**Background**

Plasma process tools take their power from a 13.56 MHz generator that expects a 50 ohm load. The plasma's impedance is much lower and drifts, so power is reflected. Tool builders need an automatic RF matching network, in a box that bolts to the chamber. They will take about 200 a year. A sheet-metal and machining shop builds it, with hand assembly and no money for dedicated moulds or dies. It is a mid-priced industrial product, and reliability comes before the last saving.

**Goals**

- Pass 1,000 W continuously and match loads from 2 - j35 to 5 - j25 ohm unattended.
- Give service access from the front without tools or loose screws.
- Open the generator's enable loop before the front access panel has moved 3 mm at any edge. Open it also when the output connection is uncovered, the supply fails or cooling stops.

**Constraints**

- Earthed chamber plate: four M5 threads, 234 mm across by 259 mm front to rear.
- Chamber feed: a tube of 40 mm outside and 36 mm bore, with an M6-threaded inner rod. It runs rearward, 143 mm left of the bolt pattern's centre line and 107 mm above the plate. Its 50 mm square flange has four M4 clearance holes on a 42 mm square and seats 132 mm behind the front bolts.
- Cables at the rear: N plug for power, 9-way D-sub for control and 24 V at up to 2 A. The protective earth lead has an M4 eye.
- Space: 350 mm wide, 400 mm long, 210 mm high, without cable plugs. Mass: 8 kg at most.
- Room air at 10 to 40 °C. No water.
- Air gaps from live parts to earthed metal: 1 mm per kV peak, and at least 5 mm in the branch that feeds the chamber.
- Ventilation openings: 5 mm across at most.

# The design

Positions are x from the box's centre line, y rearward from the front seat and z up from the chamber plate, in mm.

## What the plasma asks of the circuit

1. **An L network with two moving capacitors.** At 2 ohm the output current is √(1000/2) = 22 A. Matching 2 ohm to 50 needs a shunt of 50/√(50/2 - 1) = 10.2 ohm, or 1,150 pF. At 5 ohm it is 16.7 ohm, or 700 pF. A fixed network cannot serve both. The load capacitor spans 150 to 1,500 pF. In series stand a coil and a tune capacitor of 100 to 1,000 pF.

2. **Vacuum capacitors.** An air variable would pass the 22 A through a sliding contact and leave its plates in the cooling air. A vacuum capacitor flexes a sealed bellows instead. It costs more, but reliability comes first here.

3. **A coil of copper tube.** At 13.56 MHz the current runs in a skin of about 0.02 mm, so a solid bar gains nothing over 6.35 x 1 tube. Ten turns on a 40 mm mean diameter give 1.38 µH by Wheeler's formula. RF current crowds to the inside of the turns, which leaves an estimated 1.22 µH, or 104 ohm, still to be measured. At 2 - j35 ohm the tune capacitor then supplies 104 - 35 - 10 = 59 ohm, about 200 pF. The coil's far end reaches 31.6 A peak x 94 ohm = 3.0 kV, a little more with lugs and strap.

## Fitting round the bolts and the feed

4. **Capacitors side by side, at different heights.** One capacitor with its drive is 196 long. Two in line take 392 before any wall, fan or coil, which breaks the 400 limit. Side by side, with axes at x = -48 and +48, the 96 long coil bolts straight across their terminals. The tune axis is at z = 100 and the load axis at z = 40. The control tray lies under the tune motor, and the input sensor sits above the load motor.

5. **A side housing for the output.** A box wide enough to take in the feed at x = -143 would cover the left chamber bolts at x = -117. So the box stays 220 wide, with ears for the bolts. A housing on its left wall starts 69 above the plate and leaves the bolts free. The output stud sits in a PTFE bush. Four M4 studs on the earthed bracket take the feed tube's flange and the return current.

6. **A partition at y = 230.** It keeps the RF field from motors and electronics. Leads cross it through a feed-through filter. The input line crosses in a PTFE sleeve, inside an aluminium tube clamped between partition and rear wall.

## Turning live capacitors from earthed motors

7. **Stepper motors through insulating Oldham couplings.** The capacitors need up to 0.2 N·m, and the motors give 0.33 N·m while stepping. The tune capacitor's shaft is live, so hubs and disc are PEEK and the disc has no bore. The shaft ends stand 12 apart.

8. **Potentiometers geared 24:48.** Ten capacitor turns become five, so a ten-turn potentiometer set at mid travel never meets its stops. The controller knows its position after a power cut.

## Getting 90 W out without letting RF out

9. **Two 120 mm fans.** Loss is estimated at 90 W, 57 W of it in the coil. Without fans, the five free faces of about 0.21 m² at 10 W/m²K would run 43 K above a 40 °C room. With fans, 100 W (their own 9 W included) at a 10 K rise needs 100/(1.2 x 1005 x 10) = 0.008 m³/s, about a fifth of one fan's free-air flow. The top fan blows over the capacitors. The door fan draws the air past the coil and sends it out through a duct, open at top and bottom. Perforated screens with holes of 3.2 and 1.6 cover both vents. Outside them stand moulded guards with 5 mm slots, since a wire guard's gaps of 5.3 mm and more would break the limit.

## A shell that conducts and opens quickly

10. **Aluminium 5052-H32, 2 and 1.5 thick.** Cover and base hold about 490 cm³ of metal. Steel would add 0.49 x (7.85 - 2.68) = 2.5 kg and exceed the mass limit. A clear conversion coat keeps the seams conductive.

11. **A U-shaped cover with a welded door frame.** Flanges folded from the cover would need reliefs at the front corners, which leave holes. The flat frame closes them and gives the door one seat. Along the bottom, a 3 mm gasket of conductive fabric over foam is squeezed to 2 against the base. Seven captive thumbscrews hold the door.

12. **One enable loop, five contacts in series.** These are two switches behind the door, a switch pressed by a striker on the side cover, a thermostat that opens at 65 °C, and a relay on the control board, whose circuit is still to be drawn. The relay drops out without 24 V or without speed pulses from either fan. Each switch is pressed 1 mm past its trip, so 1 mm of withdrawal opens it. One door switch, 30 from the right edge, would let the left edge open 220/30 = 7 mm when the door swings about the right one. So a second stands 23 from the left edge, and neither side opens more than 220/190 = 1.2 mm.

## How the pieces are made

- **Sheet pieces:** laser and press brake. Bends have an inside radius of one thickness. Clinch nuts give the threads, since 2 mm holds under three turns of M4.
- **Screens:** turret punch with a cluster tool.
- **Coil:** wound on a mandrel, ends flattened and pierced, silver plated.
- **Straps and tune plate:** laser-cut copper, edges rounded against corona, silver plated.
- **Rod, stud, bush, sleeve, posts, couplings, striker:** turned from bar, then milled, drilled or tapped.
- **Gear teeth:** hobbed, with room for the hob to run out.
- **Sensor tube and the bar on top of the cover:** sawn and drilled.
- **Bought:** capacitors, motors, potentiometers, fans and guards, switches, thermostat, filters, sockets, captive screws and fasteners.

## Order of assembly

1. Weld the frame into the cover, then dress and coat it. Press the nuts and studs into the sheets.
2. Fit sensor, tube and input sleeve to the base's rear wall.
3. Build motors, potentiometers, couplings and capacitors on the partition. Solder the leads on the bench. Tighten the set screws at mid travel.
4. Slide this drive into the base and screw it down from below.
5. Fit door switches, control tray, earth tab, input rod, socket, strap and coil.
6. Lower the cover with its fan. Add the side tray, output bracket, output strap and side cover.
7. Build the door with its fan, duct and shield, plug the fan in and shut it.
8. Test earthing and interlocks, null the sensor, map the range and run at full power.

## Check against the brief

| Target | Verdict |
|---|---|
| Match 2 - j35 to 5 - j25 ohm | Met by calculation: 1,150 to 700 pF load, about 200 to 185 pF tune. Coil to be measured. Unattended tuning isn't shown: the control board's circuit and software are still to be worked out |
| 1,000 W continuous | To be tested; coil estimated at 100 °C |
| Front access without tools or loose screws | Met for the RF compartment: seven captive thumbscrews. Open for the rest: the control tray leaves by the rear with three loose screws, and the motors need the cover off. Whether the buyer wants these served from the front is to be asked |
| Loop opens within 3 mm at any edge | Met at nominal sizes: 1 mm straight out, 2 mm tipping about top or bottom, 1.2 mm swinging about the left or right edge. Tipping leaves 0.5 mm at the switch for bend errors, trip point and differential, which must be added up before release |
| Loop opens for uncovered output, lost supply or lost cooling | Side switch and thermostat are drawn, to be tested. The relay for lost supply or a stopped fan isn't in the model yet |
| Chamber bolts, feed, cables, earth lead | Bolts, N plug and D-sub met. The feed fits once seated, but its flange has to enter from the left or from above, with the side cover off: the side tray's front lip stands 1 mm too high for it to pass straight in, and must come down from 14 to 12 mm. The M4 earth stud is on the left at y = 110, not at the rear; the buyer has to agree to that |
| 350 x 400 x 210 | Met: 304 x 346 x 185 |
| 8 kg | Met: 6.3 kg |
| 24 V, 2 A | Met at the rated 25 W, about 1 A; peaks to be tested |
| 10 to 40 °C, no water | Air cooled; temperatures to be tested |
| Air gaps | Met: in the chamber's branch, 8 mm of air at the narrowest place, tune capacitor to cover, at about 3 kV; round the output stud, 7 mm of PTFE |
| Vent openings 5 mm | Met: 3.2 mm in the screens, 5 mm in the moulded guards outside them. The top fan's guard costs some air flow, to be measured |
| No dedicated moulds or dies | Met: if the screens' cluster punch isn't a stock tool, stock 3.2 and 1.6 round punches make the holes singly |
| Mid price | Not costed; to be priced at 200 a year |

Known trade-offs:

- The second door switch adds a contact to the loop, and its lead passes the coil's live end, so RF pickup has to be tested.
- The cover lifts only with the door off, the top fan unplugged, the output strap taken out from the side, and the feed undone and clear of the housing, which lifts with the cover.
- The bolted RF joints need retightening every year.

design.py (build123d, millimetres) builds the pieces and their assembly, and ends with product, the parts list, where each made piece names the folder of its shop programs. Its other words: bodies: what moves as one, the first standing still; joins: how the copies of a body hold; joints: a tree, each at 0 in the pose drawn; after: joints that move first; stops: copies that meet at the end of a range; couples: gears, screws, belts and cables; followers: pushed along until they touch; order: each copy with the way it comes from, and how far; show: about six seconds of the product at work; comes_out: pulls right out; part_of: the larger machine; yearly: how many are made in a year; spec: the ratings, loads, sizes and flows of such a product; harnesses: wires and cables with their ends, holds and runs, cut to length. Part 1 of 3:

FILE: design.py
"""Automatic L matching network for a plasma chamber: 13.56 MHz, 1 kW, 50 ohm, fan cooled."""
from math import acos, cos, degrees, pi, radians, sin, tan

from build123d import *


# Box. The sheet pieces share its origin: x = 0 in the middle, y = 0 on the door's seat, z = 0 under the base
WIDTH, LENGTH, HEIGHT = 220, 300, 140
SHEET, THIN = 2, 1.5  # the inside radius of every bend is one thickness
GAP = 0.5  # between flanges that meet at a corner
END_RADIUS = 1.5  # both ends of the cover are rounded, the front one after welding
SIDE = WIDTH / 2
INNER_X, INNER_Y, INNER_Z = SIDE - SHEET, LENGTH - SHEET, HEIGHT - SHEET
WALL_X = INNER_X - 2 * SHEET  # flat of the rear wall and the partition
FLANGE, FLANGE_HOLE = 18, 11
EAR_OUT, EAR_LONG, EAR_RADIUS, EAR_HOLE = 14, 28, 6, 18
BASE_END = LENGTH - 2 * SHEET
EAR_BOLTS = [(s * (SIDE + EAR_OUT / 2), y) for s in (-1, 1) for y in (EAR_HOLE, BASE_END - 1 - EAR_HOLE)]
M3_CLEAR, M4_CLEAR, M5_CLEAR, M6_CLEAR, SINK = 3.4, 4.5, 5.5, 6.6, 6.3
CLINCH = {3: (4.2, 6.3, 1.5), 4: (5.4, 7.9, 2), 5: (6.4, 8.7, 2)}  # thread: shank, body, height
STUD = 4  # self-clinching studs
PARTITION_Y = 230  # its rear face
PARTITION_FRONT = PARTITION_Y - SHEET
SEAM_Y, REAR_SEAM_Y, REAR_LEDGE = PARTITION_Y - FLANGE_HOLE, 277, 30
BASE_SEAM = [(y, FLANGE_HOLE) for y in range(35, 236, 50)]  # (y, z)
SEAM_HEIGHTS = (45, 115)
PARTITION_SEAM = [(SEAM_Y, z) for z in SEAM_HEIGHTS]
REAR_SEAM = [(LENGTH - FLANGE_HOLE, z) for z in SEAM_HEIGHTS]
SIDE_SEAMS = BASE_SEAM + PARTITION_SEAM + REAR_SEAM
SEAM_HOLE = 4  # oversize: the cover's screws cross three bends
REAR_TOP = [(-40, REAR_SEAM_Y), (-15, REAR_SEAM_Y)]
PARTITION_TOP, BAR_AT = (35, SEAM_Y), (81, SEAM_Y - 1)  # the bar's screw goes on into the partition
SPARE_HOLES = [(77, 201), (-7, 45)]
BAR_LONG, BAR_WIDE, BAR_THICK, BAR_END, BAR_ANGLE = 95, 15, 3, 22, 30
TAB_LONG, TAB_WIDE, TAB_TIP, TAB_THICK, TAB_Y = 72, 6, 20, 3, 110
TAB_ROOT, TAB_HIGH, TAB_SCREWS = 28, 16, [(TAB_Y + y, FLANGE_HOLE) for y in (-8, 8)]
TAB_STUD = 22  # takes the protective earth lead; the RF current returns through the output bracket

# Fans: standard 120 mm frame
FAN, FAN_PITCH, FAN_HOLE, FAN_FLANGE, FAN_BORE, FAN_HUB = 119.5, 104.8, 4.3, 5, 115, 52
FAN_WALL, FAN_RIM, FAN_MOUTH, FAN_FLARE = 3.5, 2, 133, 12  # the inlet widens into the frame's corners
TOP_FAN, TOP_FAN_DEEP = (-34, 110), 38
DOOR_FAN, DOOR_FAN_DEEP = (-14.5, 63.5), 25
TOP_PLUG, DOOR_PLUG = (43, 54), (-43, 54)  # mouth of the keyed socket, in a corner of the frame
VENT, SCREEN, CELL, CELL_HOLE, FINE_HOLE = 114, 0.8, 7.5, 3.2, 1.6
GRILLE, GRILLE_SEAT = 6, 3

# Door
DOOR_FLANGE, THUMB_EDGE, THUMB_HOLE, FERRULE, THUMB_TURNS, M4_PITCH = 14, 8, 6.4, 2.5, 5, 0.7
THUMBSCREWS = [(x, HEIGHT - THUMB_EDGE) for x in (-73, 0, 73)]
THUMBSCREWS += [(s * (SIDE - THUMB_EDGE), z) for s, z in ((-1, 90), (1, 90), (-1, 30), (1, 10))]
DUCT_WIDE, DUCT_DEEP, DUCT_FLANGE, DUCT_Z = 150, 26, 14, (10, 118)
DUCT_SCREWS = [(DOOR_FAN[0] + s * 67, z) for s, z in ((-1, 92), (1, 110), (-1, 18), (1, 36))]
SPACER, FAN_SHIELD, SLOT, SLOT_WEB = 27, 116, (25, 5), 2.5  # the door fan's shield
GASKET, GASKET_LONG, GASKET_ROOM = 3, 184, 2  # squeezed by a third against the base's edge
LABEL, LABEL_THICK, LABEL_Z = 74, 0.2, 73
SWITCH_X, SWITCH_Y, SWITCH_Z, SWITCH_LONG = 80, 12, HEIGHT / 2, 20
LEFT_SWITCH_X = -87  # the second door switch, between the door fan and the cover's wall
PLUNGER_TRAVEL, OVERTRAVEL = 2.5, 2  # pressed in 1 past its trip by the shut door

# RF circuit
TUNE, LOAD = (-48, 100), (48, 40)  # capacitor axes (x, z)
MOUNT_Y = 166  # drive-end face of both capacitors
CAP, CAP_LONG, CAP_BOSS, CAP_NECK, CAP_CIRCLE, CAP_SHAFT, CAP_SHAFT_LONG = 60, 84, 8, 20, 36, 6.35, 28
TERMINAL_Y = MOUNT_Y - CAP_LONG
TUBE, TUBE_WALL, COIL_RADIUS, TURNS, LUG, LUG_HOLE = 6.35, 1, 20, 10, 18, 7
DRAIN, DRAIN_AT = 1.5, 27.5  # the plating bath is flushed out here
COIL_LONG, COIL_LEG = LOAD[0] - TUNE[0], (TUNE[1] - LOAD[1]) / 2 + LUG_HOLE
POST, POST_LONG, POST_X, POST_Z = 12, PARTITION_FRONT - MOUNT_Y - SHEET, 32, 18
TAP_DEEP, CHIP_ROOM = 11, 2.5  # blind threads
TUNE_POSTS = [(TUNE[0] + s * POST_X, TUNE[1] + t * POST_Z) for s in (-1, 1) for t in (-1, 1)]
LOAD_POSTS = [(LOAD[0] + s * POST_X, LOAD[1] + POST_Z) for s in (-1, 1)]
STRAP, STRAP_X, STRAP_Y, STRAP_FOOT = 16, -98, 168, 20  # the output strap's foot meets the tune plate's lug at this x
INPUT, ROD, SLEEVE, TOMMY, TOMMY_AT = (80, 111), 8, 12, 3, 22
N_THREAD, N_FLANGE, N_THICK, N_PITCH, N_PIN, N_PIN_LONG = 15.88, 25.4, 2, 18.26, 3, 7  # N jack, 5/8-24, four-hole flange
ROD_LONG, CONTACT, CONTACT_LONG = INNER_Y - 4 - TERMINAL_Y - SHEET, 5, 10
SLEEVE_LONG, SLEEVE_NOSE, SLEEVE_COLLAR = INNER_Y - PARTITION_Y - GAP, 8, (16, 46)
SLEEVE_BORE, LEAD_IN = ROD + 0.1, 1
THERMOSTAT, THERMOSTAT_HIGH = (16, 22), 12

# Drives
MOTOR, MOTOR_LONG, MOTOR_PITCH, MOTOR_PILOT, MOTOR_SHAFT, MOTOR_SHAFT_LONG = 42.3, 48, 31, 22, 5, 24  # NEMA 17
MOTOR_PLUG = (27, MOTOR_LONG - 6)  # mouth of its socket: out from the axis, back from the face
MODULE, PINION_TEETH, GEAR_TEETH, FACE, BACKLASH = 1, 24, 48, 6, 0.1
CENTRES = MODULE * (PINION_TEETH + GEAR_TEETH) / 2
POTS = [(TUNE[0], TUNE[1] - CENTRES), (LOAD[0], LOAD[1] + CENTRES)]
GEAR_Y, COUPLING_LONG, HUB, GEAR_LONG, SHAFT_FLAT = PARTITION_Y - 8, 19.5, 21, 14, 0.5
HUB_LONG, DISC, TENON, TENON_HIGH, TENON_PLAY, END_PLAY, REAM = 17.5, 4.5, 6, 3, 0.08, 0.25, 0.2  # Oldham coupling
DISC_AT = COUPLING_LONG + END_PLAY + DISC / 2
HUB_AT = DISC_AT + DISC / 2 + END_PLAY + HUB_LONG
SET, SET_LONG, MOTOR_SET, CAP_SET, GEAR_SET = 3, 8, 11, 6, 10  # set screws, and their places from the end where the shaft enters
POT_SHAFT, POT_LONG, BUSHING, BUSHING_HOLE = 6, 20, 10, 10.2
CAP_TURNS, CAP_TORQUE, MOTOR_TORQUE = 10, 200, 330  # N mm: the most a capacitor needs, and a motor while it steps at the driver's 0.8 A

# Electronics
BOARD = 1.6
CONTROL_SIZE, CONTROL_X, CONTROL_STANDOFF, HATCH_Z = (120, 62), -36, 6, (11, 55)  # its tray draws out through the rear wall
CONTROL_AT = (CONTROL_X, LENGTH - 1 - CONTROL_SIZE[1] / 2, HATCH_Z[0] + CONTROL_STANDOFF)
HATCH_SCREWS = [(CONTROL_X + x, HATCH_Z[1] + 7) for x in (-54, 0, 54)]
CONTROL_HOLES = [(x, y) for x in (-55, 55) for y in (-26, 20)]
DSUB_X, DSUB_Z = CONTROL_X - 28, CONTROL_AT[2] + BOARD + 6.25
DSUB_PITCH, DSUB_BACK, DSUB_PIN, DSUB_ROW = 25, 9.52, 2.77, 2.84  # D-sub 9
SENSOR_SIZE, SENSOR_SHIFT, SENSOR_Y = (64, 34), -13, LENGTH - 12  # its origin is on the rod
SENSOR_BORE, SENSOR_HOLES, TRIMMERS = SLEEVE + 0.5, [(-41, 12.5), (-41, -12.5), (15, 13)], [(-27, 13), (-19, 13)]
SHIELD, SHIELD_AT, SHIELD_HOLE, GROMMET_HOLE = (80, 40), (INPUT[0] - 18.5, INPUT[1]), (38, 264), 11
SHIELD_SCREWS, SHIELD_FLOOR = [(SHIELD_AT[0] + s * 35.5, SHIELD_AT[1]) for s in (-1, 1)], SHIELD_AT[1] - SHIELD[1] / 2  # heads and nuts bear over its walls
SENSOR_NOTCH, CAN_X, CAN = 5, -26, 20.7
FILTER, FILTER_WAYS, FAN_FILTER, FAN_WAYS, FILTER_PIN = (-4, 44), 8, (2, 196), 3, 4  # in the partition, and under the cover
FAN_SOCKET, XH_POCKET = (13, 9, 7), (10.2, 6.1, 5.1)  # shroud round the fan filter's outer pins; it takes a JST XH 3 plug
FILTER_PITCH = {ways: ways * FILTER_PIN + 14 for ways in (FILTER_WAYS, FAN_WAYS)}

# Output housing
POD_X, POD_Y, POD_Z = -178, (110, 257), (69, 137)
OUTPUT, OUTPUT_SLOT = (-143, 107), 43
POD_TOP_SCREW, POD_FRONT_SCREW = (-158, 249.5), (-166, 76.5)
POD_LIP = 14
POD_SCREWS, SKIRT_SCREWS = [(206, 94), (206, 129), (244, 94)], [(y, POD_Z[0] + FLANGE_HOLE) for y in (164, 204, 244)]
WINDOW, WINDOW_AT = 44, (STRAP_Y + 7, OUTPUT[1])
STRAP_JOINT = (STRAP_Y + STRAP_FOOT - STRAP / 2, OUTPUT[1])  # its screw is reached through the window
STRAP_Z = (OUTPUT[1] - STRAP / 2, OUTPUT[1] + STRAP / 2)
BUSH, BUSH_Y, BUSH_LONG = 35, 150, 20
BUSH_FLANGE, BUSH_THICK, BUSH_CIRCLE, BUSH_NOSE, BUSH_PLAY = 55, 6, 47, 24, 0.2
STUD_FLATS, STUD_HEAD, STUD_HEAD_LONG, STUD_SHANK, STUD_LONG, STUD_SOCKET = 19, 20.5, 21, 12, 12, 9
STUD_Y, POCKET_FLATS, POCKET_RADIUS = STRAP_Y - STUD_LONG, STUD_FLATS + 0.1, 3.5
POCKET, BUSH_SEAT = STUD_Y - BUSH_Y + BUSH_LONG, STUD_Y - BUSH_Y - SHEET
RETURN_PITCH, RETURN_FLANGE = 42, 24  # four M4 studs take the flange of the chamber's feed tube, 50 square, bore 36 or more
RETURN_SCREWS = [(BUSH_Y - 15, z) for z in (82, 129)]
STRIKER, STRIKER_AT, SIDE_SWITCH_X = 8, (244, 127), -91
STRIKER_LONG = SIDE_SWITCH_X - SWITCH_Y - POD_X - THIN

UP, DOWN, FRONT, REAR, LEFT, RIGHT = (0, 0, 0), (180, 0, 0), (90, 0, 0), (-90, 0, 0), (0, -90, 0), (0, 90, 0)
ON, UNDER = (Align.CENTER, Align.CENTER, Align.MIN), (Align.CENTER, Align.CENTER, Align.MAX)


def square(centre, pitch):
    return [(centre[0] + s * pitch / 2, centre[1] + t * pitch / 2) for t in (-1, 1) for s in (-1, 1)]


def polar(radius, angle, centre=(0, 0)):
    return centre[0] + radius * cos(radians(angle)), centre[1] + radius * sin(radians(angle))


PARTITION_FEET = [(x, SEAM_Y) for x in (-90, -30, 30, 90)]
LOAD_FEET = [(LOAD[0] + x, MOUNT_Y + FLANGE_HOLE) for x in (-30, 0, 30)]
SWITCH_FEET = [(SWITCH_X + 5, SWITCH_Y + y) for y in (12, 28)]
LEFT_SWITCH_FEET = [(LEFT_SWITCH_X - 2, y) for _, y in SWITCH_FEET]
SIDE_SWITCH_FEET = [(SIDE_SWITCH_X + FLANGE_HOLE, TUNE[1] + z) for z in (-6, 6)]
OUTPUT_FEET = [(OUTPUT[0] + x, BUSH_Y + FLANGE_HOLE) for x in (-14, 14)]
BUSH_HOLES = [polar(BUSH_CIRCLE / 2, a) for a in (60, 180, 300)]
BUSH_SCREWS = [(OUTPUT[0] + x, OUTPUT[1] + z) for x, z in BUSH_HOLES]
TUNE_SCREWS, LOAD_SCREWS = ([polar(CAP_CIRCLE / 2, a, axis) for a in range(45, 360, 90)] for axis in (TUNE, LOAD))
MOTOR_SCREWS = square(TUNE, MOTOR_PITCH) + square(LOAD, MOTOR_PITCH)
FILTER_SCREWS, FAN_FILTER_SCREWS = ([(u + s * FILTER_PITCH[ways] / 2, v) for s in (-1, 1)] for (u, v), ways in ((FILTER, FILTER_WAYS), (FAN_FILTER, FAN_WAYS)))
LEDGE_SCREWS = [(x, y + 10) for x, y in FAN_FILTER_SCREWS]
DSUB_SCREWS = [(DSUB_X + s * DSUB_PITCH / 2, DSUB_Z) for s in (-1, 1)]
CONTROL_SCREWS = [(CONTROL_AT[0] + x, CONTROL_AT[1] + y) for x, y in CONTROL_HOLES]
SENSOR_SCREWS = [(INPUT[0] + x, INPUT[1] + z) for x, z in SENSOR_HOLES]
SCREEN_CELLS = [(i * CELL, j * CELL) for j in range(-7, 8) for i in range(-7, 8) if i * i + j * j <= 50]
CELL_FINE = [(i * CELL / 3 - CELL / 2, j * CELL / 3 - CELL / 2) for i in range(3) for j in range(3) if i * j == 0]


def at_x(x):
    """A plane across x; its coordinates are (y, z)."""
    return Plane.YZ.offset(x)


def at_y(y):
    """A plane across y that faces the front; its coordinates are (x, z)."""
    return Plane.XZ.offset(-y)


def at_z(z):
    return Plane.XY.offset(z)


def folded(across, span, corners, thick=SHEET):
    """Sheet folded round the given outside corners, anticlockwise, over a span along the bends."""
    start, end = across(span[0]), across(span[1])
    points, here = [Vector(corner) for corner in corners], corners[0]
    with BuildPart() as sheet:
        with BuildSketch(start):
            with BuildLine():
                for before, corner, after in zip(points, points[1:], points[2:]):
                    leg = Line(here, corner + (before - corner).normalized() * 2 * thick)
                    here = corner + (after - corner).normalized() * 2 * thick
                    TangentArc(leg @ 1, here, tangent=leg % 1)
                Line(here, points[-1])
                offset(amount=thick, side=Side.LEFT)
            make_face()
        extrude(amount=span[1] - span[0], dir=end.origin - start.origin)
    return sheet.part


def punches(plane, centres, diameter, reach=SHEET):
    """Round holes through a sheet that has one face on the plane."""
    with BuildPart() as tools:
        with BuildSketch(plane), Locations(*centres):
            Circle(diameter / 2)
        extrude(amount=reach, both=True)
    return tools.part


def teeth(count):
    """Outline of a 20 degree involute spur gear, with a tooth on +x."""
    pitch = MODULE * count / 2
    base, root, tip = pitch * cos(radians(20)), pitch - 1.25 * MODULE, pitch + MODULE
    involute = lambda r: tan(acos(min(base / r, 1))) - acos(min(base / r, 1))
    half = lambda r: degrees((pi * MODULE / 2 - BACKLASH) / (2 * pitch) + involute(pitch) - involute(r))
    with BuildSketch(mode=Mode.PRIVATE) as tooth:
        with BuildLine():
            right, left = (ThreePointArc([polar(r, s * half(r)) for r in (max(base, root), pitch, tip)]) for s in (-1, 1))
            ThreePointArc(right @ 1, (tip, 0), left @ 1)
            Polyline(left @ 0, (0, 0), right @ 0)
        make_face()
    with BuildSketch() as gear:
        Circle(root)
        with PolarLocations(0, count):
            add(tooth.sketch)
    return gear.sketch


# ---------------------------------------------------------------- enclosure

def wall_flanges(y, foot, ledge):
    """The side and top flanges of a cross wall whose rear face is at y."""
    with BuildPart() as flanges:
        top = SEAM_HEIGHTS[1] + 7  # above this the cover is free to spring over the wall
        add(folded(at_z, (foot, top), [(INNER_X, y - FLANGE), (INNER_X, y), (-INNER_X, y), (-INNER_X, y - FLANGE)]))
        add(folded(at_x, (GAP - WALL_X, WALL_X - GAP), [(y, foot), (y, INNER_Z), (y - ledge, INNER_Z)]))
        add(punches(at_x(0), [(y - FLANGE_HOLE, z) for z in SEAM_HEIGHTS], CLINCH[3][0], SIDE), mode=Mode.SUBTRACT)
    return flanges.part


def make_base():
    with BuildPart() as base:
        with BuildSketch():
            Rectangle(2 * (WALL_X - 1), BASE_END, align=(Align.CENTER, Align.MIN))
            with Locations((0, EAR_LONG / 2), (0, BASE_END - 1 - EAR_LONG / 2)):
                RectangleRounded(WIDTH + 2 * EAR_OUT, EAR_LONG, EAR_RADIUS)
            with Locations(*EAR_BOLTS):
                Circle(M5_CLEAR / 2, mode=Mode.SUBTRACT)  # chamber bolts
            Rectangle(GASKET_LONG + 2, 2 * GASKET_ROOM, mode=Mode.SUBTRACT)
        extrude(amount=SHEET)
        between_ears = (EAR_LONG + SHEET, BASE_END - 1 - EAR_LONG - SHEET)
        add(folded(at_y, between_ears, [(-INNER_X, FLANGE), (-INNER_X, 0), (INNER_X, 0), (INNER_X, FLANGE)]))
        add(folded(at_x, (1 - WALL_X, WALL_X - 1), [(BASE_END - 5, 0), (LENGTH, 0), (LENGTH, FLANGE)]))
        add(wall_flanges(LENGTH, 2 * SHEET + 1, REAR_LEDGE))
        add(punches(at_x(0), BASE_SEAM, CLINCH[3][0], SIDE), mode=Mode.SUBTRACT)
        add(punches(at_x(-INNER_X), TAB_SCREWS, CLINCH[4][0]), mode=Mode.SUBTRACT)
        add(punches(at_z(INNER_Z), REAR_TOP, CLINCH[3][0]), mode=Mode.SUBTRACT)
        with Locations(*[Location(p, DOWN) for p in PARTITION_FEET + LOAD_FEET + SWITCH_FEET + LEFT_SWITCH_FEET]):
            CounterSinkHole(M3_CLEAR / 2, SINK / 2, SHEET, 90)
        with BuildSketch(at_y(LENGTH)):  # socket openings
            with Locations(INPUT):
                Circle(8)
            with Locations(*square(INPUT, N_PITCH), *SENSOR_SCREWS, *HATCH_SCREWS):
                Circle(CLINCH[3][0] / 2)
            with Locations(*SHIELD_SCREWS, *[(INPUT[0] + x, INPUT[1] + z) for x, z in TRIMMERS]):
                Circle(M4_CLEAR / 2)
            with Locations((CONTROL_X, sum(HATCH_Z) / 2)):
                RectangleRounded(CONTROL_SIZE[0] + 2, HATCH_Z[1] - HATCH_Z[0], 1)
        extrude(amount=SHEET, mode=Mode.SUBTRACT)
    return base.part


def bent_cover():
    """The cover as it leaves the brake; both bends run through to the door."""
    with BuildPart() as cover:
        add(folded(at_y, (0, LENGTH), [(SIDE, SHEET), (SIDE, HEIGHT), (-SIDE, HEIGHT), (-SIDE, SHEET)]))
        with BuildSketch(at_z(INNER_Z)):
            with Locations(TOP_FAN):
                Circle(VENT / 2)
            with Locations(*square(TOP_FAN, FAN_PITCH)):
                Circle(STUD / 2)
            with Locations(FAN_FILTER):  # the socket for the top fan's lead fills this window
                RectangleRounded(FAN_SOCKET[0] + 3 * GAP, FAN_SOCKET[1] + 3 * GAP, 1)
        extrude(amount=SHEET, mode=Mode.SUBTRACT)
        with Locations(at_z(HEIGHT)), Locations(*REAR_TOP, PARTITION_TOP, BAR_AT, *SPARE_HOLES):
            CounterSinkHole(M3_CLEAR / 2, SINK / 2, SHEET, 90)
        add(punches(at_x(0), SIDE_SEAMS, SEAM_HOLE, SIDE), mode=Mode.SUBTRACT)
        add(punches(at_z(HEIGHT), LEDGE_SCREWS, SEAM_HOLE), mode=Mode.SUBTRACT)
        add(punches(at_x(-SIDE), POD_SCREWS + RETURN_SCREWS, CLINCH[3][0]), mode=Mode.SUBTRACT)
        add(punches(at_x(-SIDE), [STRIKER_AT], STRIKER + 1), mode=Mode.SUBTRACT)
        add(punches(at_x(-SIDE), [WINDOW_AT], WINDOW), mode=Mode.SUBTRACT)
        with BuildSketch(at_x(-SIDE)), Locations((TAB_Y, 0)):  # lifts off past the earth tab
            RectangleRounded(TAB_ROOT + 3, 2 * (TAB_HIGH + 1), 1)
        extrude(amount=SHEET, mode=Mode.SUBTRACT)
    return cover.part


def make_cover():
    with BuildPart() as cover:
        add(bent_cover())
        front, *_, rear = cover.edges().group_by(Axis.Y)
        outside = lambda edge: all(abs(v.X) > INNER_X + GAP or v.Z > INNER_Z + GAP for v in edge.vertices())
        fillet((front + rear).filter_by(outside), END_RADIUS)
    return cover.part


def make_door_frame():  # closes the cover's front corners and gives the door one flat seat
    with BuildPart() as frame:
        with BuildSketch(at_y(SHEET)):
            for inset, mode in ((SHEET, Mode.ADD), (DOOR_FLANGE, Mode.SUBTRACT)):
                RectangleRounded(WIDTH - 2 * inset, 2 * (HEIGHT - inset), SHEET, mode=mode)
        extrude(amount=SHEET)
        split(bisect_by=at_z(SHEET))
        add(punches(at_y(0), THUMBSCREWS, CLINCH[4][0]), mode=Mode.SUBTRACT)
    return frame.part


def make_partition():
    with BuildPart() as partition:
        add(wall_flanges(PARTITION_Y, FLANGE + 1, FLANGE))
        add(folded(at_x, (GAP - WALL_X, WALL_X - GAP), [(PARTITION_Y - FLANGE, SHEET), (PARTITION_Y, SHEET), (PARTITION_Y, HEIGHT / 2)]))
        add(punches(at_z(SHEET), PARTITION_FEET, CLINCH[3][0]), mode=Mode.SUBTRACT)
        with BuildSketch(at_z(INNER_Z - SHEET)), Locations((FAN_FILTER[0], FAN_FILTER[1] + 7)):  # ledge for the top fan's filter
            RectangleRounded(FILTER_PITCH[FAN_WAYS] + 14, 30, 4)
        extrude(amount=SHEET)
        add(punches(at_z(INNER_Z), [PARTITION_TOP, BAR_AT, *LEDGE_SCREWS], CLINCH[3][0]), mode=Mode.SUBTRACT)
        with Locations(at_z(INNER_Z)), Locations(*FAN_FILTER_SCREWS):
            CounterSinkHole(M3_CLEAR / 2, SINK / 2, SHEET, 90)
        with BuildSketch(at_z(INNER_Z - SHEET)), Locations(FAN_FILTER):
            RectangleRounded(FAN_SOCKET[0] + 2 * GAP, FAN_SOCKET[1] + 2 * GAP, 1)
        extrude(amount=SHEET, mode=Mode.SUBTRACT)
        with BuildSketch(at_y(PARTITION_Y)):
            for centres, diameter in (([TUNE, LOAD], MOTOR_PILOT + 0.3), (MOTOR_SCREWS + FILTER_SCREWS + SIDE_SWITCH_FEET, M3_CLEAR), (POTS, BUSHING_HOLE),
                                      (TUNE_POSTS + LOAD_POSTS, M4_CLEAR), (SHIELD_SCREWS, CLINCH[4][0]), ([INPUT], SLEEVE + 0.3)):
                with Locations(*centres):
                    Circle(diameter / 2)
            with Locations(FILTER):
                SlotOverall(FILTER_WAYS * FILTER_PIN + 3, 6)
        extrude(amount=SHEET, mode=Mode.SUBTRACT)
    return partition.part


def make_door():
    with BuildPart() as door:
        with BuildSketch():
            with Locations((0, HEIGHT / 2)):
                RectangleRounded(WIDTH, HEIGHT - 2 * GAP, 2)
            for centres, diameter in (([DOOR_FAN], VENT), (square(DOOR_FAN, FAN_PITCH), M4_CLEAR),
                                      (THUMBSCREWS, THUMB_HOLE), (DUCT_SCREWS, M3_CLEAR)):
                with Locations(*centres):
                    Circle(diameter / 2, mode=Mode.SUBTRACT)
        extrude(amount=SHEET)
    return door.part


def make_duct():
    left, right = DOOR_FAN[0] - DUCT_WIDE / 2, DOOR_FAN[0] + DUCT_WIDE / 2
    with BuildPart() as duct:
        add(folded(at_z, DUCT_Z, [(left + DUCT_FLANGE, 0), (left, 0), (left, -DUCT_DEEP), (right, -DUCT_DEEP), (right, 0), (right - DUCT_FLANGE, 0)], THIN))
        add(punches(at_y(0), DUCT_SCREWS, M3_CLEAR), mode=Mode.SUBTRACT)
    return duct.part


def make_fan_shield():  # keeps the coil's field from the door fan's motor, and fingers from its blades
    with BuildPart() as shield:
        with BuildSketch():
            for x, z in DUCT_SCREWS:
                SlotCenterPoint(((x + DOOR_FAN[0]) / 2, z), (x, z), 10)
            with Locations(DOOR_FAN):
                RectangleRounded(FAN, FAN_SHIELD, 7)
                with GridLocations(SLOT[0] + SLOT_WEB, SLOT[1] + SLOT_WEB, 4, 15):
                    SlotOverall(*SLOT, mode=Mode.SUBTRACT)
        extrude(amount=THIN)
        add(punches(at_z(0), DUCT_SCREWS, M3_CLEAR), mode=Mode.SUBTRACT)
    return shield.part


def make_label():
    with BuildPart() as label:
        with BuildSketch():
            RectangleRounded(LABEL, LABEL, 1.5)
        extrude(amount=LABEL_THICK)
    return label.part


def make_screen():
    holes = [(p, CELL_HOLE) for p in SCREEN_CELLS] + [(p, M4_CLEAR) for p in square((0, 0), FAN_PITCH)]
    holes += [((x + u, y + v), FINE_HOLE) for x, y in SCREEN_CELLS for u, v in CELL_FINE]
    blank = RectangleRounded(FAN, FAN, 7).wire()
    with BuildPart() as screen:
        extrude(Face(blank, [Pos(p) * Wire.make_circle(d / 2) for p, d in holes]), SCREEN, dir=(0, 0, 1))
    return screen.part


def make_bar():
    with BuildPart() as bar:
        with Locations((BAR_END - BAR_LONG / 2, 0)):
            Box(BAR_LONG, BAR_WIDE, BAR_THICK, align=UNDER)
        CounterSinkHole(M3_CLEAR / 2, SINK / 2, BAR_THICK, 90)
    return bar.part


def make_earth_tab():
    half = [(-3 * TAB_THICK, TAB_ROOT / 2), (TAB_TIP - TAB_LONG, TAB_WIDE / 2), (-TAB_LONG, TAB_WIDE / 2)]
    with BuildPart() as tab:
        with BuildSketch():
            Polygon(*half, *[(x, -y) for x, y in reversed(half)], align=None)
        extrude(amount=TAB_THICK)
        add(folded(at_y, (-TAB_ROOT / 2, TAB_ROOT / 2), [(half[0][0], 0), (0, 0), (0, TAB_HIGH)], TAB_THICK))
        add(punches(at_x(0), [(y - TAB_Y, z) for y, z in TAB_SCREWS], M4_CLEAR, TAB_THICK), mode=Mode.SUBTRACT)
        add(punches(at_z(0), [(-TAB_STUD, 0)], STUD, TAB_THICK), mode=Mode.SUBTRACT)
    return tab.part


def make_side_tray():
    (front, rear), low, top, left, relief = POD_Y, POD_Z[0], POD_Z[1] - THIN, POD_X + THIN, 2 * SHEET + GAP
    with BuildPart() as tray:
        add(folded(at_x, (left + relief, -SIDE - relief), [(front + THIN, low + POD_LIP), (front + THIN, low), (rear, low), (rear, OUTPUT[1])]))
        add(folded(at_y, (front + THIN + relief, rear - relief), [(left + GAP, low), (-SIDE, low), (-SIDE, top)]))
        with Locations((left, BUSH_Y + GAP, low)):
            Box(relief, rear - BUSH_Y, SHEET, align=Align.MIN, mode=Mode.SUBTRACT)
        add(folded(at_y, (BUSH_Y + SHEET + GAP, rear - relief), [(left, low + FLANGE), (left, low), (OUTPUT[0], low)]))
        with Locations((left + GAP, rear - SHEET, low + relief)):  # the rear wall reaches from the side cover to the box
            Box(-SIDE - left - 2 * GAP, SHEET, top - low - 2 * relief, align=Align.MIN)
        add(folded(at_x, (left + relief, -SIDE - relief), [(rear, OUTPUT[1]), (rear, top), (rear - POD_LIP, top)]))
        with BuildSketch(at_x(-SIDE - SHEET)):
            for centres, diameter in (([WINDOW_AT], WINDOW), (POD_SCREWS + RETURN_SCREWS, M3_CLEAR), (PARTITION_SEAM[1:], 8), ([STRIKER_AT], STRIKER + 1)):
                with Locations(*centres):
                    Circle(diameter / 2)
        extrude(amount=SHEET, mode=Mode.SUBTRACT)
        add(punches(at_z(low), OUTPUT_FEET, SEAM_HOLE), mode=Mode.SUBTRACT)
        add(punches(at_z(top), [POD_TOP_SCREW], CLINCH[3][0]), mode=Mode.SUBTRACT)
        add(punches(at_y(front + THIN), [POD_FRONT_SCREW], CLINCH[3][0]), mode=Mode.SUBTRACT)
        add(punches(at_x(left), SKIRT_SCREWS, CLINCH[3][0]), mode=Mode.SUBTRACT)
    return tray.part


def make_side_cover():
    (front, rear), (low, high), bend = POD_Y, POD_Z, 2 * THIN
    edge = -SIDE - SHEET / 2  # it lies on the tray's wall
    with BuildPart() as cover:
        add(folded(at_x, (POD_X + bend + GAP, edge), [(rear, high), (front, high), (front, low)], THIN))
        add(folded(at_y, (front + bend + GAP, rear - 13), [(OUTPUT[0], high), (POD_X, high), (POD_X, low)], THIN))
        skirt = high - bend - 1 - low
        with Locations((POD_X, front, low)):  # front and side meet at the corner
            Box(bend + GAP, THIN, skirt, align=Align.MIN)
        with Locations((POD_X, front + THIN + GAP, low)):
            Box(THIN, rear - front - THIN - GAP, skirt, align=Align.MIN)
        with BuildSketch(at_y(front + THIN)), Locations((edge, OUTPUT[1])):  # slips sideways over the chamber's feed tube
            SlotCenterToCenter(2 * (edge - OUTPUT[0]), OUTPUT_SLOT)
        extrude(amount=THIN, mode=Mode.SUBTRACT)
        add(punches(at_z(high), [POD_TOP_SCREW], M3_CLEAR), mode=Mode.SUBTRACT)
        add(punches(at_y(front), [POD_FRONT_SCREW], M3_CLEAR), mode=Mode.SUBTRACT)
        add(punches(at_x(POD_X), [*SKIRT_SCREWS, STRIKER_AT], SEAM_HOLE), mode=Mode.SUBTRACT)
    return cover.part


def make_output_bracket():  # closes the housing, and leads the return current from the feed tube to the box
    floor, top, left, wall, relief = POD_Z[0] + SHEET, POD_Z[1] - THIN - GAP, POD_X + THIN, -SIDE - SHEET, 2 * SHEET + GAP
    back = BUSH_Y + SHEET
    with BuildPart() as bracket:
        add(folded(at_z, (floor + relief, top), [(wall, back - RETURN_FLANGE), (wall, back), (left + GAP, back)]))
        fillet(bracket.edges().filter_by(Axis.Y).group_by(Axis.X)[0], THIN)
        add(folded(at_x, (left + relief, wall - relief), [(BUSH_Y, OUTPUT[1]), (BUSH_Y, floor), (BUSH_Y + FLANGE, floor)]))
        add(punches(at_y(BUSH_Y), [OUTPUT], BUSH + 0.3), mode=Mode.SUBTRACT)
        add(punches(at_y(BUSH_Y), BUSH_SCREWS, CLINCH[3][0]), mode=Mode.SUBTRACT)
        add(punches(at_y(BUSH_Y), square(OUTPUT, RETURN_PITCH), STUD), mode=Mode.SUBTRACT)
        add(punches(at_x(wall), RETURN_SCREWS, SEAM_HOLE), mode=Mode.SUBTRACT)
        add(punches(at_z(floor), OUTPUT_FEET, CLINCH[3][0]), mode=Mode.SUBTRACT)
    return bracket.part


def make_striker():  # on the side cover; it presses the second interlock switch through the box's wall
    with BuildPart() as striker:
        Cylinder(STRIKER / 2, STRIKER_LONG, align=UNDER)
        chamfer(striker.edges().sort_by(Axis.Z)[0], LEAD_IN)
        add(blind_thread(3, 2.5), mode=Mode.SUBTRACT)
    return striker.part


def make_load_bracket():  # the load capacitor's wide return to the base
    half = POST_X + 8
    with BuildPart() as bracket:
        add(folded(at_x, (LOAD[0] - half, LOAD[0] + half), [(MOUNT_Y, LOAD[1] + 30), (MOUNT_Y, SHEET), (MOUNT_Y + FLANGE, SHEET)]))
        fillet(bracket.edges().filter_by(Axis.Y).group_by(Axis.Z)[-1], 8)
        add(punches(at_y(MOUNT_Y), [LOAD], CAP_NECK + 2), mode=Mode.SUBTRACT)
        add(punches(at_y(MOUNT_Y), [THERMOSTAT], CLINCH[4][0]), mode=Mode.SUBTRACT)
        add(punches(at_y(MOUNT_Y), LOAD_SCREWS + LOAD_POSTS, M4_CLEAR), mode=Mode.SUBTRACT)
        add(punches(at_z(SHEET), LOAD_FEET, CLINCH[3][0]), mode=Mode.SUBTRACT)
    return bracket.part


def make_switch_bracket():  # its web stands edgewise to the door's push
    web, back = SWITCH_FEET[0][0] + FLANGE_HOLE, SWITCH_FEET[1][1] + 7
    with BuildPart() as bracket:
        add(folded(at_z, (SWITCH_Z - 12, SWITCH_Z + 12), [(SWITCH_X - 12, SWITCH_Y), (web, SWITCH_Y), (web, back)]))
        fillet(bracket.edges().filter_by(Axis.Y).group_by(Axis.X)[0], 4)
        add(folded(at_y, (SWITCH_Y + 2 * SHEET + GAP, back), [(web - FLANGE, SHEET), (web, SHEET), (web, SWITCH_Z)]))
        add(punches(at_y(SWITCH_Y), [(SWITCH_X, SWITCH_Z)], BUSHING_HOLE), mode=Mode.SUBTRACT)
        add(punches(at_z(SHEET), SWITCH_FEET, CLINCH[3][0]), mode=Mode.SUBTRACT)
    return bracket.part


def make_left_switch_bracket():  # folded the other way, and narrower to clear the door fan
    web, back = LEFT_SWITCH_FEET[0][0] - FLANGE_HOLE, LEFT_SWITCH_FEET[1][1] + 7
    with BuildPart() as bracket:
        add(folded(at_z, (SWITCH_Z - 12, SWITCH_Z + 12), [(web, back), (web, SWITCH_Y), (LEFT_SWITCH_X + 10, SWITCH_Y)]))
        fillet(bracket.edges().filter_by(Axis.Y).group_by(Axis.X)[-1], 4)
        add(folded(at_y, (SWITCH_Y + 2 * SHEET + GAP, back), [(web, SWITCH_Z), (web, SHEET), (web + FLANGE, SHEET)]))
        add(punches(at_y(SWITCH_Y), [(LEFT_SWITCH_X, SWITCH_Z)], BUSHING_HOLE), mode=Mode.SUBTRACT)
        add(punches(at_z(SHEET), LEFT_SWITCH_FEET, CLINCH[3][0]), mode=Mode.SUBTRACT)
    return bracket.part


def make_side_switch_bracket():
    (y, z), low, high = STRIKER_AT, TUNE[1] - 13, TUNE[1] + 13
    with BuildPart() as bracket:
        add(folded(at_z, (low, high), [(SIDE_SWITCH_X, y + 9), (SIDE_SWITCH_X, PARTITION_Y), (SIDE_SWITCH_X + FLANGE, PARTITION_Y)]))
        with BuildSketch(at_x(SIDE_SWITCH_X)), Locations((y, z + 9)):
            RectangleRounded(18, 36, 4, align=(Align.CENTER, Align.MAX))
        extrude(amount=SHEET)
        add(punches(at_x(SIDE_SWITCH_X), [STRIKER_AT], BUSHING_HOLE), mode=Mode.SUBTRACT)
        add(punches(at_y(PARTITION_Y), SIDE_SWITCH_FEET, CLINCH[3][0]), mode=Mode.SUBTRACT)
    return bracket.part


def make_control_tray():
    half, low, top = CONTROL_SIZE[0] / 2, HATCH_Z[0], HATCH_SCREWS[0][1] + 6
    with BuildPart() as tray:
        add(folded(at_x, (CONTROL_X - half, CONTROL_X + half), [(LENGTH - CONTROL_SIZE[1] - 2, low), (LENGTH + SHEET, low), (LENGTH + SHEET, top)]))
        with BuildSketch(at_y(LENGTH + SHEET)), Locations((CONTROL_X, top)):
            RectangleRounded(2 * half + 14, top - low - 2 * SHEET - GAP, 3, align=(Align.CENTER, Align.MAX))
        extrude(amount=SHEET)
        with BuildSketch(at_y(LENGTH + SHEET)), Locations((DSUB_X, DSUB_Z)):
            RectangleRounded(19, 11, 2.5)
        extrude(amount=SHEET, mode=Mode.SUBTRACT)
        add(punches(at_y(LENGTH), DSUB_SCREWS, M3_CLEAR), mode=Mode.SUBTRACT)
        add(punches(at_y(LENGTH), HATCH_SCREWS, SEAM_HOLE), mode=Mode.SUBTRACT)
        add(punches(at_z(low), CONTROL_SCREWS, CLINCH[3][0]), mode=Mode.SUBTRACT)
    return tray.part


def make_sensor_shield():  # the input line's outer conductor: a tube clamped between rear wall and partition
    with BuildPart() as shield:
        with BuildSketch(at_y(INNER_Y)), Locations(SHIELD_AT):
            Rectangle(*SHIELD)
            Rectangle(SHIELD[0] - 2 * SHEET, SHIELD[1] - 2 * SHEET, mode=Mode.SUBTRACT)
        extrude(amount=INNER_Y - PARTITION_Y)
        add(punches(at_z(SHIELD_FLOOR), [SHIELD_HOLE], GROMMET_HOLE), mode=Mode.SUBTRACT)
    return shield.part


# ---------------------------------------------------------------- RF conductors and insulators

def make_coil():
    round_end = COIL_LEG - LUG - 1.2 * TUBE
    lug_wide = pi * (TUBE - TUBE_WALL) / 2 + TUBE_WALL
    with BuildPart(mode=Mode.PRIVATE) as leg:
        Cylinder(TUBE / 2, round_end, align=ON)
        with BuildSketch(at_z(round_end)):
            Circle(TUBE / 2)
        with BuildSketch(at_z(COIL_LEG - LUG)) as lug:
            SlotOverall(lug_wide, 2 * TUBE_WALL)
        loft()
        extrude(lug.sketch, LUG)
        add(punches(at_y(0), [(0, COIL_LEG - LUG_HOLE)], M5_CLEAR), mode=Mode.SUBTRACT)
        add(punches(at_y(0), [(0, COIL_LEG - DRAIN_AT)], DRAIN, TUBE), mode=Mode.SUBTRACT)
        Cylinder(TUBE / 2 - TUBE_WALL, round_end, align=ON, mode=Mode.SUBTRACT)
    pitch = COIL_LONG / TURNS
    with BuildPart(mode=Mode.PRIVATE) as turn:
        with BuildLine():
            path = Helix(pitch, pitch, COIL_RADIUS, lefthand=True)
        with BuildSketch(Plane.XZ), Locations((COIL_RADIUS, 0)):
            Circle(TUBE / 2)
            Circle(TUBE / 2 - TUBE_WALL, mode=Mode.SUBTRACT)
        sweep(path=path, is_frenet=True)
    with BuildPart() as coil:
        with Locations(*[at_x(k * pitch - COIL_LONG / 2) for k in range(TURNS)]):
            add(turn.part)
        with Locations(Location((-COIL_LONG / 2, COIL_RADIUS, 0), UP), Location((COIL_LONG / 2, COIL_RADIUS, 0), DOWN)):
            add(leg.part)
    return coil.part


def make_tune_plate():  # carries the tune capacitor and its current
    with BuildPart() as plate:
        add(folded(at_z, STRAP_Z, [(STRAP_X, STRAP_Y + STRAP_FOOT), (STRAP_X, MOUNT_Y), (TUNE[0], MOUNT_Y)]))
        fillet(plate.edges().filter_by(Axis.X).group_by(Axis.Y)[-1], 6)
        with BuildSketch(at_y(MOUNT_Y + SHEET)), Locations(TUNE):
            RectangleRounded(2 * POST_X + 16, 2 * POST_Z + 16, 8)
        extrude(amount=SHEET)
        add(punches(at_y(MOUNT_Y), [TUNE], CAP_NECK + 1), mode=Mode.SUBTRACT)
        add(punches(at_y(MOUNT_Y), TUNE_SCREWS + TUNE_POSTS, M4_CLEAR), mode=Mode.SUBTRACT)
        add(punches(at_x(STRAP_X), [STRAP_JOINT], CLINCH[5][0]), mode=Mode.SUBTRACT)
    return plate.part


def make_input_strap():
    with BuildPart() as strap:
        with BuildSketch():
            with BuildLine():
                FilletPolyline(LOAD, (INPUT[0], LOAD[1]), INPUT, radius=STRAP)
                offset(amount=STRAP / 2)
            make_face()
            with Locations(INPUT):  # the rod is clamped where it lies
                SlotOverall(M4_CLEAR + 2, M4_CLEAR, rotation=90, mode=Mode.SUBTRACT)
        extrude(amount=SHEET)
        add(punches(at_z(0), [LOAD], M5_CLEAR), mode=Mode.SUBTRACT)
    return strap.part


def make_output_strap():  # its oversize holes take up the error of the bends between capacitor and stud
    with BuildPart() as strap:
        add(folded(at_z, STRAP_Z, [(OUTPUT[0] - STRAP / 2, STRAP_Y), (STRAP_X, STRAP_Y), (STRAP_X, STRAP_Y + STRAP_FOOT)]))
        fillet(strap.edges().filter_by(Axis.X).group_by(Axis.Y)[-1] + strap.edges().filter_by(Axis.Y).group_by(Axis.X)[0], 6)
        add(punches(at_x(STRAP_X), [STRAP_JOINT], M6_CLEAR), mode=Mode.SUBTRACT)
        add(punches(at_y(STRAP_Y), [OUTPUT], M6_CLEAR), mode=Mode.SUBTRACT)
    return strap.part


def blind_thread(size, core, deep=TAP_DEEP):
    """A tapped blind hole below z = 0, with the rest of its drilled core."""
    with BuildPart() as hole:
        Cylinder(size / 2, deep, align=UNDER)
        Cylinder(core / 2, deep + CHIP_ROOM, align=UNDER)
    return hole.part


def make_input_rod():
    with BuildPart() as rod:
        Cylinder(ROD / 2, ROD_LONG, align=UNDER)
        add(blind_thread(4, 3.3), mode=Mode.SUBTRACT)
        with Locations(Location((0, 0, -ROD_LONG), DOWN)):
            CounterBoreHole((CONTACT - REAM) / 2, CONTACT / 2, CONTACT_LONG, CONTACT_LONG + 1)  # seat of the sprung contact for the socket's pin
        add(punches(at_x(0), [(0, -TOMMY_AT)], TOMMY, ROD), mode=Mode.SUBTRACT)  # a bar here keeps the screw's torque off that pin
    return rod.part


def make_input_sleeve():
    with BuildPart() as sleeve:
        Cylinder(SLEEVE / 2, SLEEVE_NOSE, align=ON)
        chamfer(sleeve.edges().sort_by(Axis.Z)[-1], LEAD_IN)
        Cylinder(SLEEVE / 2, SLEEVE_LONG, align=UNDER)
        Cylinder(SLEEVE_COLLAR[0] / 2, SLEEVE_COLLAR[1], align=UNDER)
        Hole(SLEEVE_BORE / 2)
    return sleeve.part


def make_post():
    thread = blind_thread(4, 3.3)
    with BuildPart() as post:
        Cylinder(POST / 2, POST_LONG, align=UNDER)
        with Locations(Location((0, 0, 0), UP), Location((0, 0, -POST_LONG), DOWN)):
            add(thread, mode=Mode.SUBTRACT)
    return post.part


def make_output_bush():
    with BuildPart() as bush:
        with Locations((0, 0, BUSH_SEAT)):
            Cylinder(BUSH / 2, POCKET - BUSH_SEAT, align=ON)
            Cylinder(BUSH_FLANGE / 2, BUSH_THICK, align=UNDER)
        Cylinder(BUSH_NOSE / 2, STUD_LONG - BUSH_PLAY, align=UNDER)
        Hole((STUD_SHANK + BUSH_PLAY) / 2)
        with BuildSketch() as pocket:
            RegularPolygon(POCKET_FLATS / 2, 6, major_radius=False)
            fillet(pocket.vertices(), POCKET_RADIUS)
        extrude(amount=POCKET, mode=Mode.SUBTRACT)
        with Locations(*BUSH_HOLES):
            Hole(M4_CLEAR / 2)
    return bush.part


def make_output_stud():  # its hexagon holds the torque of the chamber's M6 feed rod; the strap is screwed to its other end
    socket, thread = blind_thread(6, 5, STUD_SOCKET), blind_thread(5, 4.2)
    with BuildPart() as stud:
        with BuildSketch():
            RegularPolygon(STUD_FLATS / 2, 6, major_radius=False)
            Circle(STUD_HEAD / 2, mode=Mode.INTERSECT)
        extrude(amount=STUD_HEAD_LONG)
        Cylinder(STUD_SHANK / 2, STUD_LONG, align=UNDER)
        with Locations((0, 0, STUD_HEAD_LONG)):
            add(socket, mode=Mode.SUBTRACT)
        with Locations(Location((0, 0, -STUD_LONG), DOWN)):
            add(thread, mode=Mode.SUBTRACT)
    return stud.part


def slotted_hub(long, bore, screw_at, slot):
    with BuildPart() as hub:
        Cylinder(HUB / 2, long, align=ON)
        Hole(bore / 2)
        with Locations((0, 0, long)):
            Box(*slot, TENON_HIGH, align=UNDER, mode=Mode.SUBTRACT)
        with Locations((0, 0, screw_at)):
            Cylinder(SET / 2, HUB, rotation=RIGHT, align=ON, mode=Mode.SUBTRACT)  # tapped
    return hub.part


def make_coupling():  # the Oldham coupling's hub on the motor; its teeth turn the position gear
    with BuildPart() as coupling:
        extrude(teeth(PINION_TEETH), FACE)
        Hole(MOTOR_SHAFT / 2)
        add(slotted_hub(COUPLING_LONG, MOTOR_SHAFT, MOTOR_SET, (TENON, 2 * HUB)))
    return coupling.part


def make_coupling_hub():  # on the capacitor
    return slotted_hub(HUB_LONG, CAP_SHAFT, CAP_SET, (2 * HUB, TENON))


def make_coupling_disc():  # slides in both hubs, and is the solid insulation between the shafts
    with BuildPart() as disc:
        Box(2 * HUB, 2 * HUB, DISC)
        Box(2 * HUB, TENON - TENON_PLAY, DISC / 2 + TENON_HIGH, align=ON)
        Box(TENON - TENON_PLAY, 2 * HUB, DISC / 2 + TENON_HIGH, align=UNDER)
        Cylinder(HUB / 2, HUB, mode=Mode.INTERSECT)
    return disc.part


def make_position_gear():
    with BuildPart() as gear:
        extrude(teeth(GEAR_TEETH), FACE)
        Cylinder(HUB / 2, GEAR_LONG, align=ON)
        Hole(POT_SHAFT / 2)
        with Locations((0, 0, GEAR_SET)):
            Cylinder(SET / 2, HUB, rotation=RIGHT, align=ON, mode=Mode.SUBTRACT)  # tapped
    return gear.part


def make_control_board():
    with BuildPart() as board:
        Box(*CONTROL_SIZE, BOARD, align=ON)
        with Locations(*CONTROL_HOLES, *[(x - CONTROL_AT[0], LENGTH - DSUB_BACK - CONTROL_AT[1]) for x, _ in DSUB_SCREWS]):
            Hole(1.6)
    return board.part


def make_sensor_board():
    with BuildPart() as board:
        with Locations((SENSOR_SHIFT, 0)):
            Box(*SENSOR_SIZE, BOARD, align=ON)
        Hole(SENSOR_BORE / 2)
        with Locations(*SENSOR_HOLES):
            Hole(1.6)
        with Locations((SENSOR_SHIFT + SENSOR_SIZE[0] / 2, 0)):  # passes a screw of the shield
            Box(2 * SENSOR_NOTCH, SENSOR_NOTCH, BOARD, align=ON, mode=Mode.SUBTRACT)
    return board.part


# ---------------------------------------------------------------- bought units

def venturi(deep, wall, flats):
    """The fan's bore with its flared inlet, grown by a wall and cut flat along the frame's four sides."""
    with BuildPart() as throat:
        Cylinder(FAN_BORE / 2 + wall, deep - FAN_FLARE, align=ON)
        with Locations(at_z(deep)):
            Cone(FAN_BORE / 2 + wall, FAN_MOUTH / 2 + wall, FAN_FLARE, align=UNDER)
        Box(flats, flats, deep, align=ON, mode=Mode.INTERSECT)
    return throat.part


def make_fan_frame(deep, plug):  # it blows toward its struts: the top fan into the box, the door fan out into the duct
    with BuildPart() as frame:
        with BuildSketch(at_z(0), at_z(deep - FAN_FLANGE)):
            RectangleRounded(FAN, FAN, 7)
            with GridLocations(FAN_PITCH, FAN_PITCH, 2, 2):
                Circle(FAN_HOLE / 2, mode=Mode.SUBTRACT)
        extrude(amount=FAN_FLANGE)
        add(venturi(deep, FAN_WALL, FAN))
        with Locations((*plug, deep / 2)):  # JST XH 3 socket
            Box(9, 18, deep - FAN_FLANGE, align=(Align.CENTER, Align.MAX, Align.CENTER))
            Box(6.1, 11, 10.2, mode=Mode.SUBTRACT)
        add(venturi(deep, 0, FAN - 2 * FAN_RIM), mode=Mode.SUBTRACT)
        with BuildSketch():  # motor plate and struts
            Circle(FAN_HUB / 2)
            with PolarLocations(40, 4, 15):
                Rectangle(37, 4)
        extrude(amount=3)
        Cylinder(8, deep - 8, align=ON)
        with Locations((0, 0, 3)):
            Cylinder(2.03, deep, align=ON, mode=Mode.SUBTRACT)
    return frame.part


def make_fan_rotor(deep):
    high = deep - 7
    with BuildPart(mode=Mode.PRIVATE) as blade:
        for radius, half_chord, rake in ((FAN_HUB / 2 - 6, 10, 0), (FAN_BORE / 2, 26, 6)):
            with BuildSketch(at_x(radius)):
                Polygon((rake - half_chord, 5), (rake - half_chord + 3, 5), (rake + half_chord, high + 2), (rake + half_chord - 3, high + 2), align=None)
        loft()
        Cylinder(FAN_BORE / 2 - 1.5, deep, align=ON, rotation=(0, 0, 180), mode=Mode.INTERSECT)
    with BuildPart() as rotor:
        with Locations((0, 0, 4)):
            Cylinder(FAN_HUB / 2, high, align=ON, rotation=(0, 0, 36))
        fillet(rotor.edges().sort_by(Axis.Z)[-1], 1.5)
        with PolarLocations(0, 5):
            add(blade.part)
        Cylinder(18, deep - 7, align=ON, mode=Mode.SUBTRACT)
        Hole(2)
    return rotor.part


def make_fan_spindle(deep):
    with BuildPart() as spindle:
        with Locations((0, 0, deep - 3)):
            Cone(10.5, 9.5, 1, align=ON)
            Cylinder(4, 2, align=ON)
            Cylinder(2, deep - 6, align=UNDER)
    return spindle.part


def make_grille():
    with BuildPart() as grille:
        with BuildSketch():
            RectangleRounded(FAN, FAN, 3)
            for radius in range(56, 10, -7):
                Circle(radius, mode=Mode.SUBTRACT)
                Circle(radius - 5)
            with PolarLocations(0, 2, 45, 180):
                Rectangle(VENT, 3)
        extrude(amount=GRILLE)
        Cylinder(56, GRILLE - 2.5, align=ON, mode=Mode.SUBTRACT)
        with Locations(at_z(GRILLE)), GridLocations(FAN_PITCH, FAN_PITCH, 2, 2):
            CounterBoreHole(M4_CLEAR / 2, 4.4, GRILLE - GRILLE_SEAT)
    return grille.part


def make_ferrule():
    with BuildPart() as ferrule:
        Cylinder(4.8, FERRULE, align=ON)
        Cylinder((THUMB_HOLE + 0.04) / 2, SHEET - 0.1, align=UNDER)
        Hole(1.55)
        with Locations((0, 0, THUMB_TURNS * M4_PITCH - SHEET - GAP)):
            Cylinder(2.15, 6, align=UNDER, mode=Mode.SUBTRACT)
    return ferrule.part


def make_thumbscrew():
    with BuildPart() as screw:
        Cylinder(5.5, 5, align=ON)  # fine knurl
        chamfer(screw.edges().sort_by(Axis.Z)[-1], 1)
        with Locations((0, 0, 5)):
            Box(12, 1, 2.4, mode=Mode.SUBTRACT)
        Cylinder(1.5, FERRULE + SHEET + GAP, align=UNDER)
        with Locations((0, 0, -FERRULE - SHEET - GAP)):
            Cylinder(2, 3.5, align=UNDER)
    return screw.part

def make_capacitor(long):  # drive end on z = 0, terminal at z = long
    with BuildPart() as capacitor:
        Cylinder(CAP / 2 - 1.5, long - CAP_BOSS, align=ON)
        with Locations((0, 0, 7), (0, 0, long - CAP_BOSS - 7)):
            Cylinder(CAP / 2, 14)
        fillet(capacitor.edges().sort_by(Axis.Z)[-1], 3)
        Cylinder(8, long, align=ON)
        Cylinder(CAP_NECK / 2, 12, align=UNDER)
        Cylinder(CAP_SHAFT / 2 + 0.02, 12, align=UNDER, mode=Mode.SUBTRACT)
        with Locations((0, 0, long)):
            Hole(2.5, 12)
        with PolarLocations(CAP_CIRCLE / 2, 4, 45):
            Cylinder(2, 10, align=ON, mode=Mode.SUBTRACT)
    return capacitor.part


def make_shaft(diameter, long, flat):  # the turning part of a motor, capacitor or potentiometer
    with BuildPart() as shaft:
        Cylinder(diameter / 2 - 0.015, long, align=ON)
        with Locations((diameter - SHAFT_FLAT, 0, long)):
            Box(diameter, diameter, flat, align=UNDER, mode=Mode.SUBTRACT)
    return shaft.part


def make_motor():
    with BuildPart() as motor:
        Box(MOTOR, MOTOR, MOTOR_LONG, align=UNDER)
        chamfer(motor.edges().filter_by(Axis.Z), 4)
        Cylinder(MOTOR_PILOT / 2, 2, align=ON)
        Cylinder(MOTOR_SHAFT / 2 + 0.02, 2, align=ON, mode=Mode.SUBTRACT)
        with GridLocations(MOTOR_PITCH, MOTOR_PITCH, 2, 2):
            Hole(1.5, 5)
        with Locations(Location((MOTOR_PLUG[0], 0, -MOTOR_PLUG[1]), RIGHT)):  # JST PH 6 socket
            Box(6.5, 16, 7, align=UNDER)
            Box(4.9, 14.2, 5, align=UNDER, mode=Mode.SUBTRACT)
    return motor.part


def make_potentiometer():
    with BuildPart() as pot:
        Cylinder(11, POT_LONG, align=UNDER)
        Cylinder(BUSHING / 2, 7.5, align=ON)
        Cylinder(POT_SHAFT / 2 + 0.02, 8, align=ON, mode=Mode.SUBTRACT)
        with Locations(at_z(-POT_LONG)), GridLocations(5, 0, 3, 1):
            Box(2, 0.5, 4, align=UNDER)
    return pot.part


def make_switch():
    with BuildPart() as switch:
        Box(16, 16, SWITCH_LONG, align=UNDER)
        Cylinder(BUSHING / 2, 9, align=ON)
        Cylinder(2.55, 9, align=ON, mode=Mode.SUBTRACT)
        with Locations(at_z(-SWITCH_LONG)), GridLocations(9, 0, 2, 1):
            Box(0.5, 4.8, 7, align=UNDER)
    return switch.part


def make_plunger():
    with BuildPart() as plunger:
        with Locations((0, 0, OVERTRAVEL)):
            Cylinder(2.5, SWITCH_Y + SHEET - OVERTRAVEL, align=ON)
        fillet(plunger.edges().sort_by(Axis.Z)[-1], 1)
    return plunger.part


def make_thermostat():
    with BuildPart() as thermostat:
        Cylinder(8, THERMOSTAT_HIGH, align=ON)
        Cylinder(2, 6, align=UNDER)
        with Locations(at_z(THERMOSTAT_HIGH)), GridLocations(9, 0, 2, 1):
            Box(0.5, 4.8, 7, align=ON)
    return thermostat.part


def make_can():  # over the sensor's detector
    with BuildPart() as can:
        Box(CAN, CAN, 3, align=ON)
        offset(amount=-0.2, openings=can.faces().sort_by(Axis.Z)[0])
    return can.part
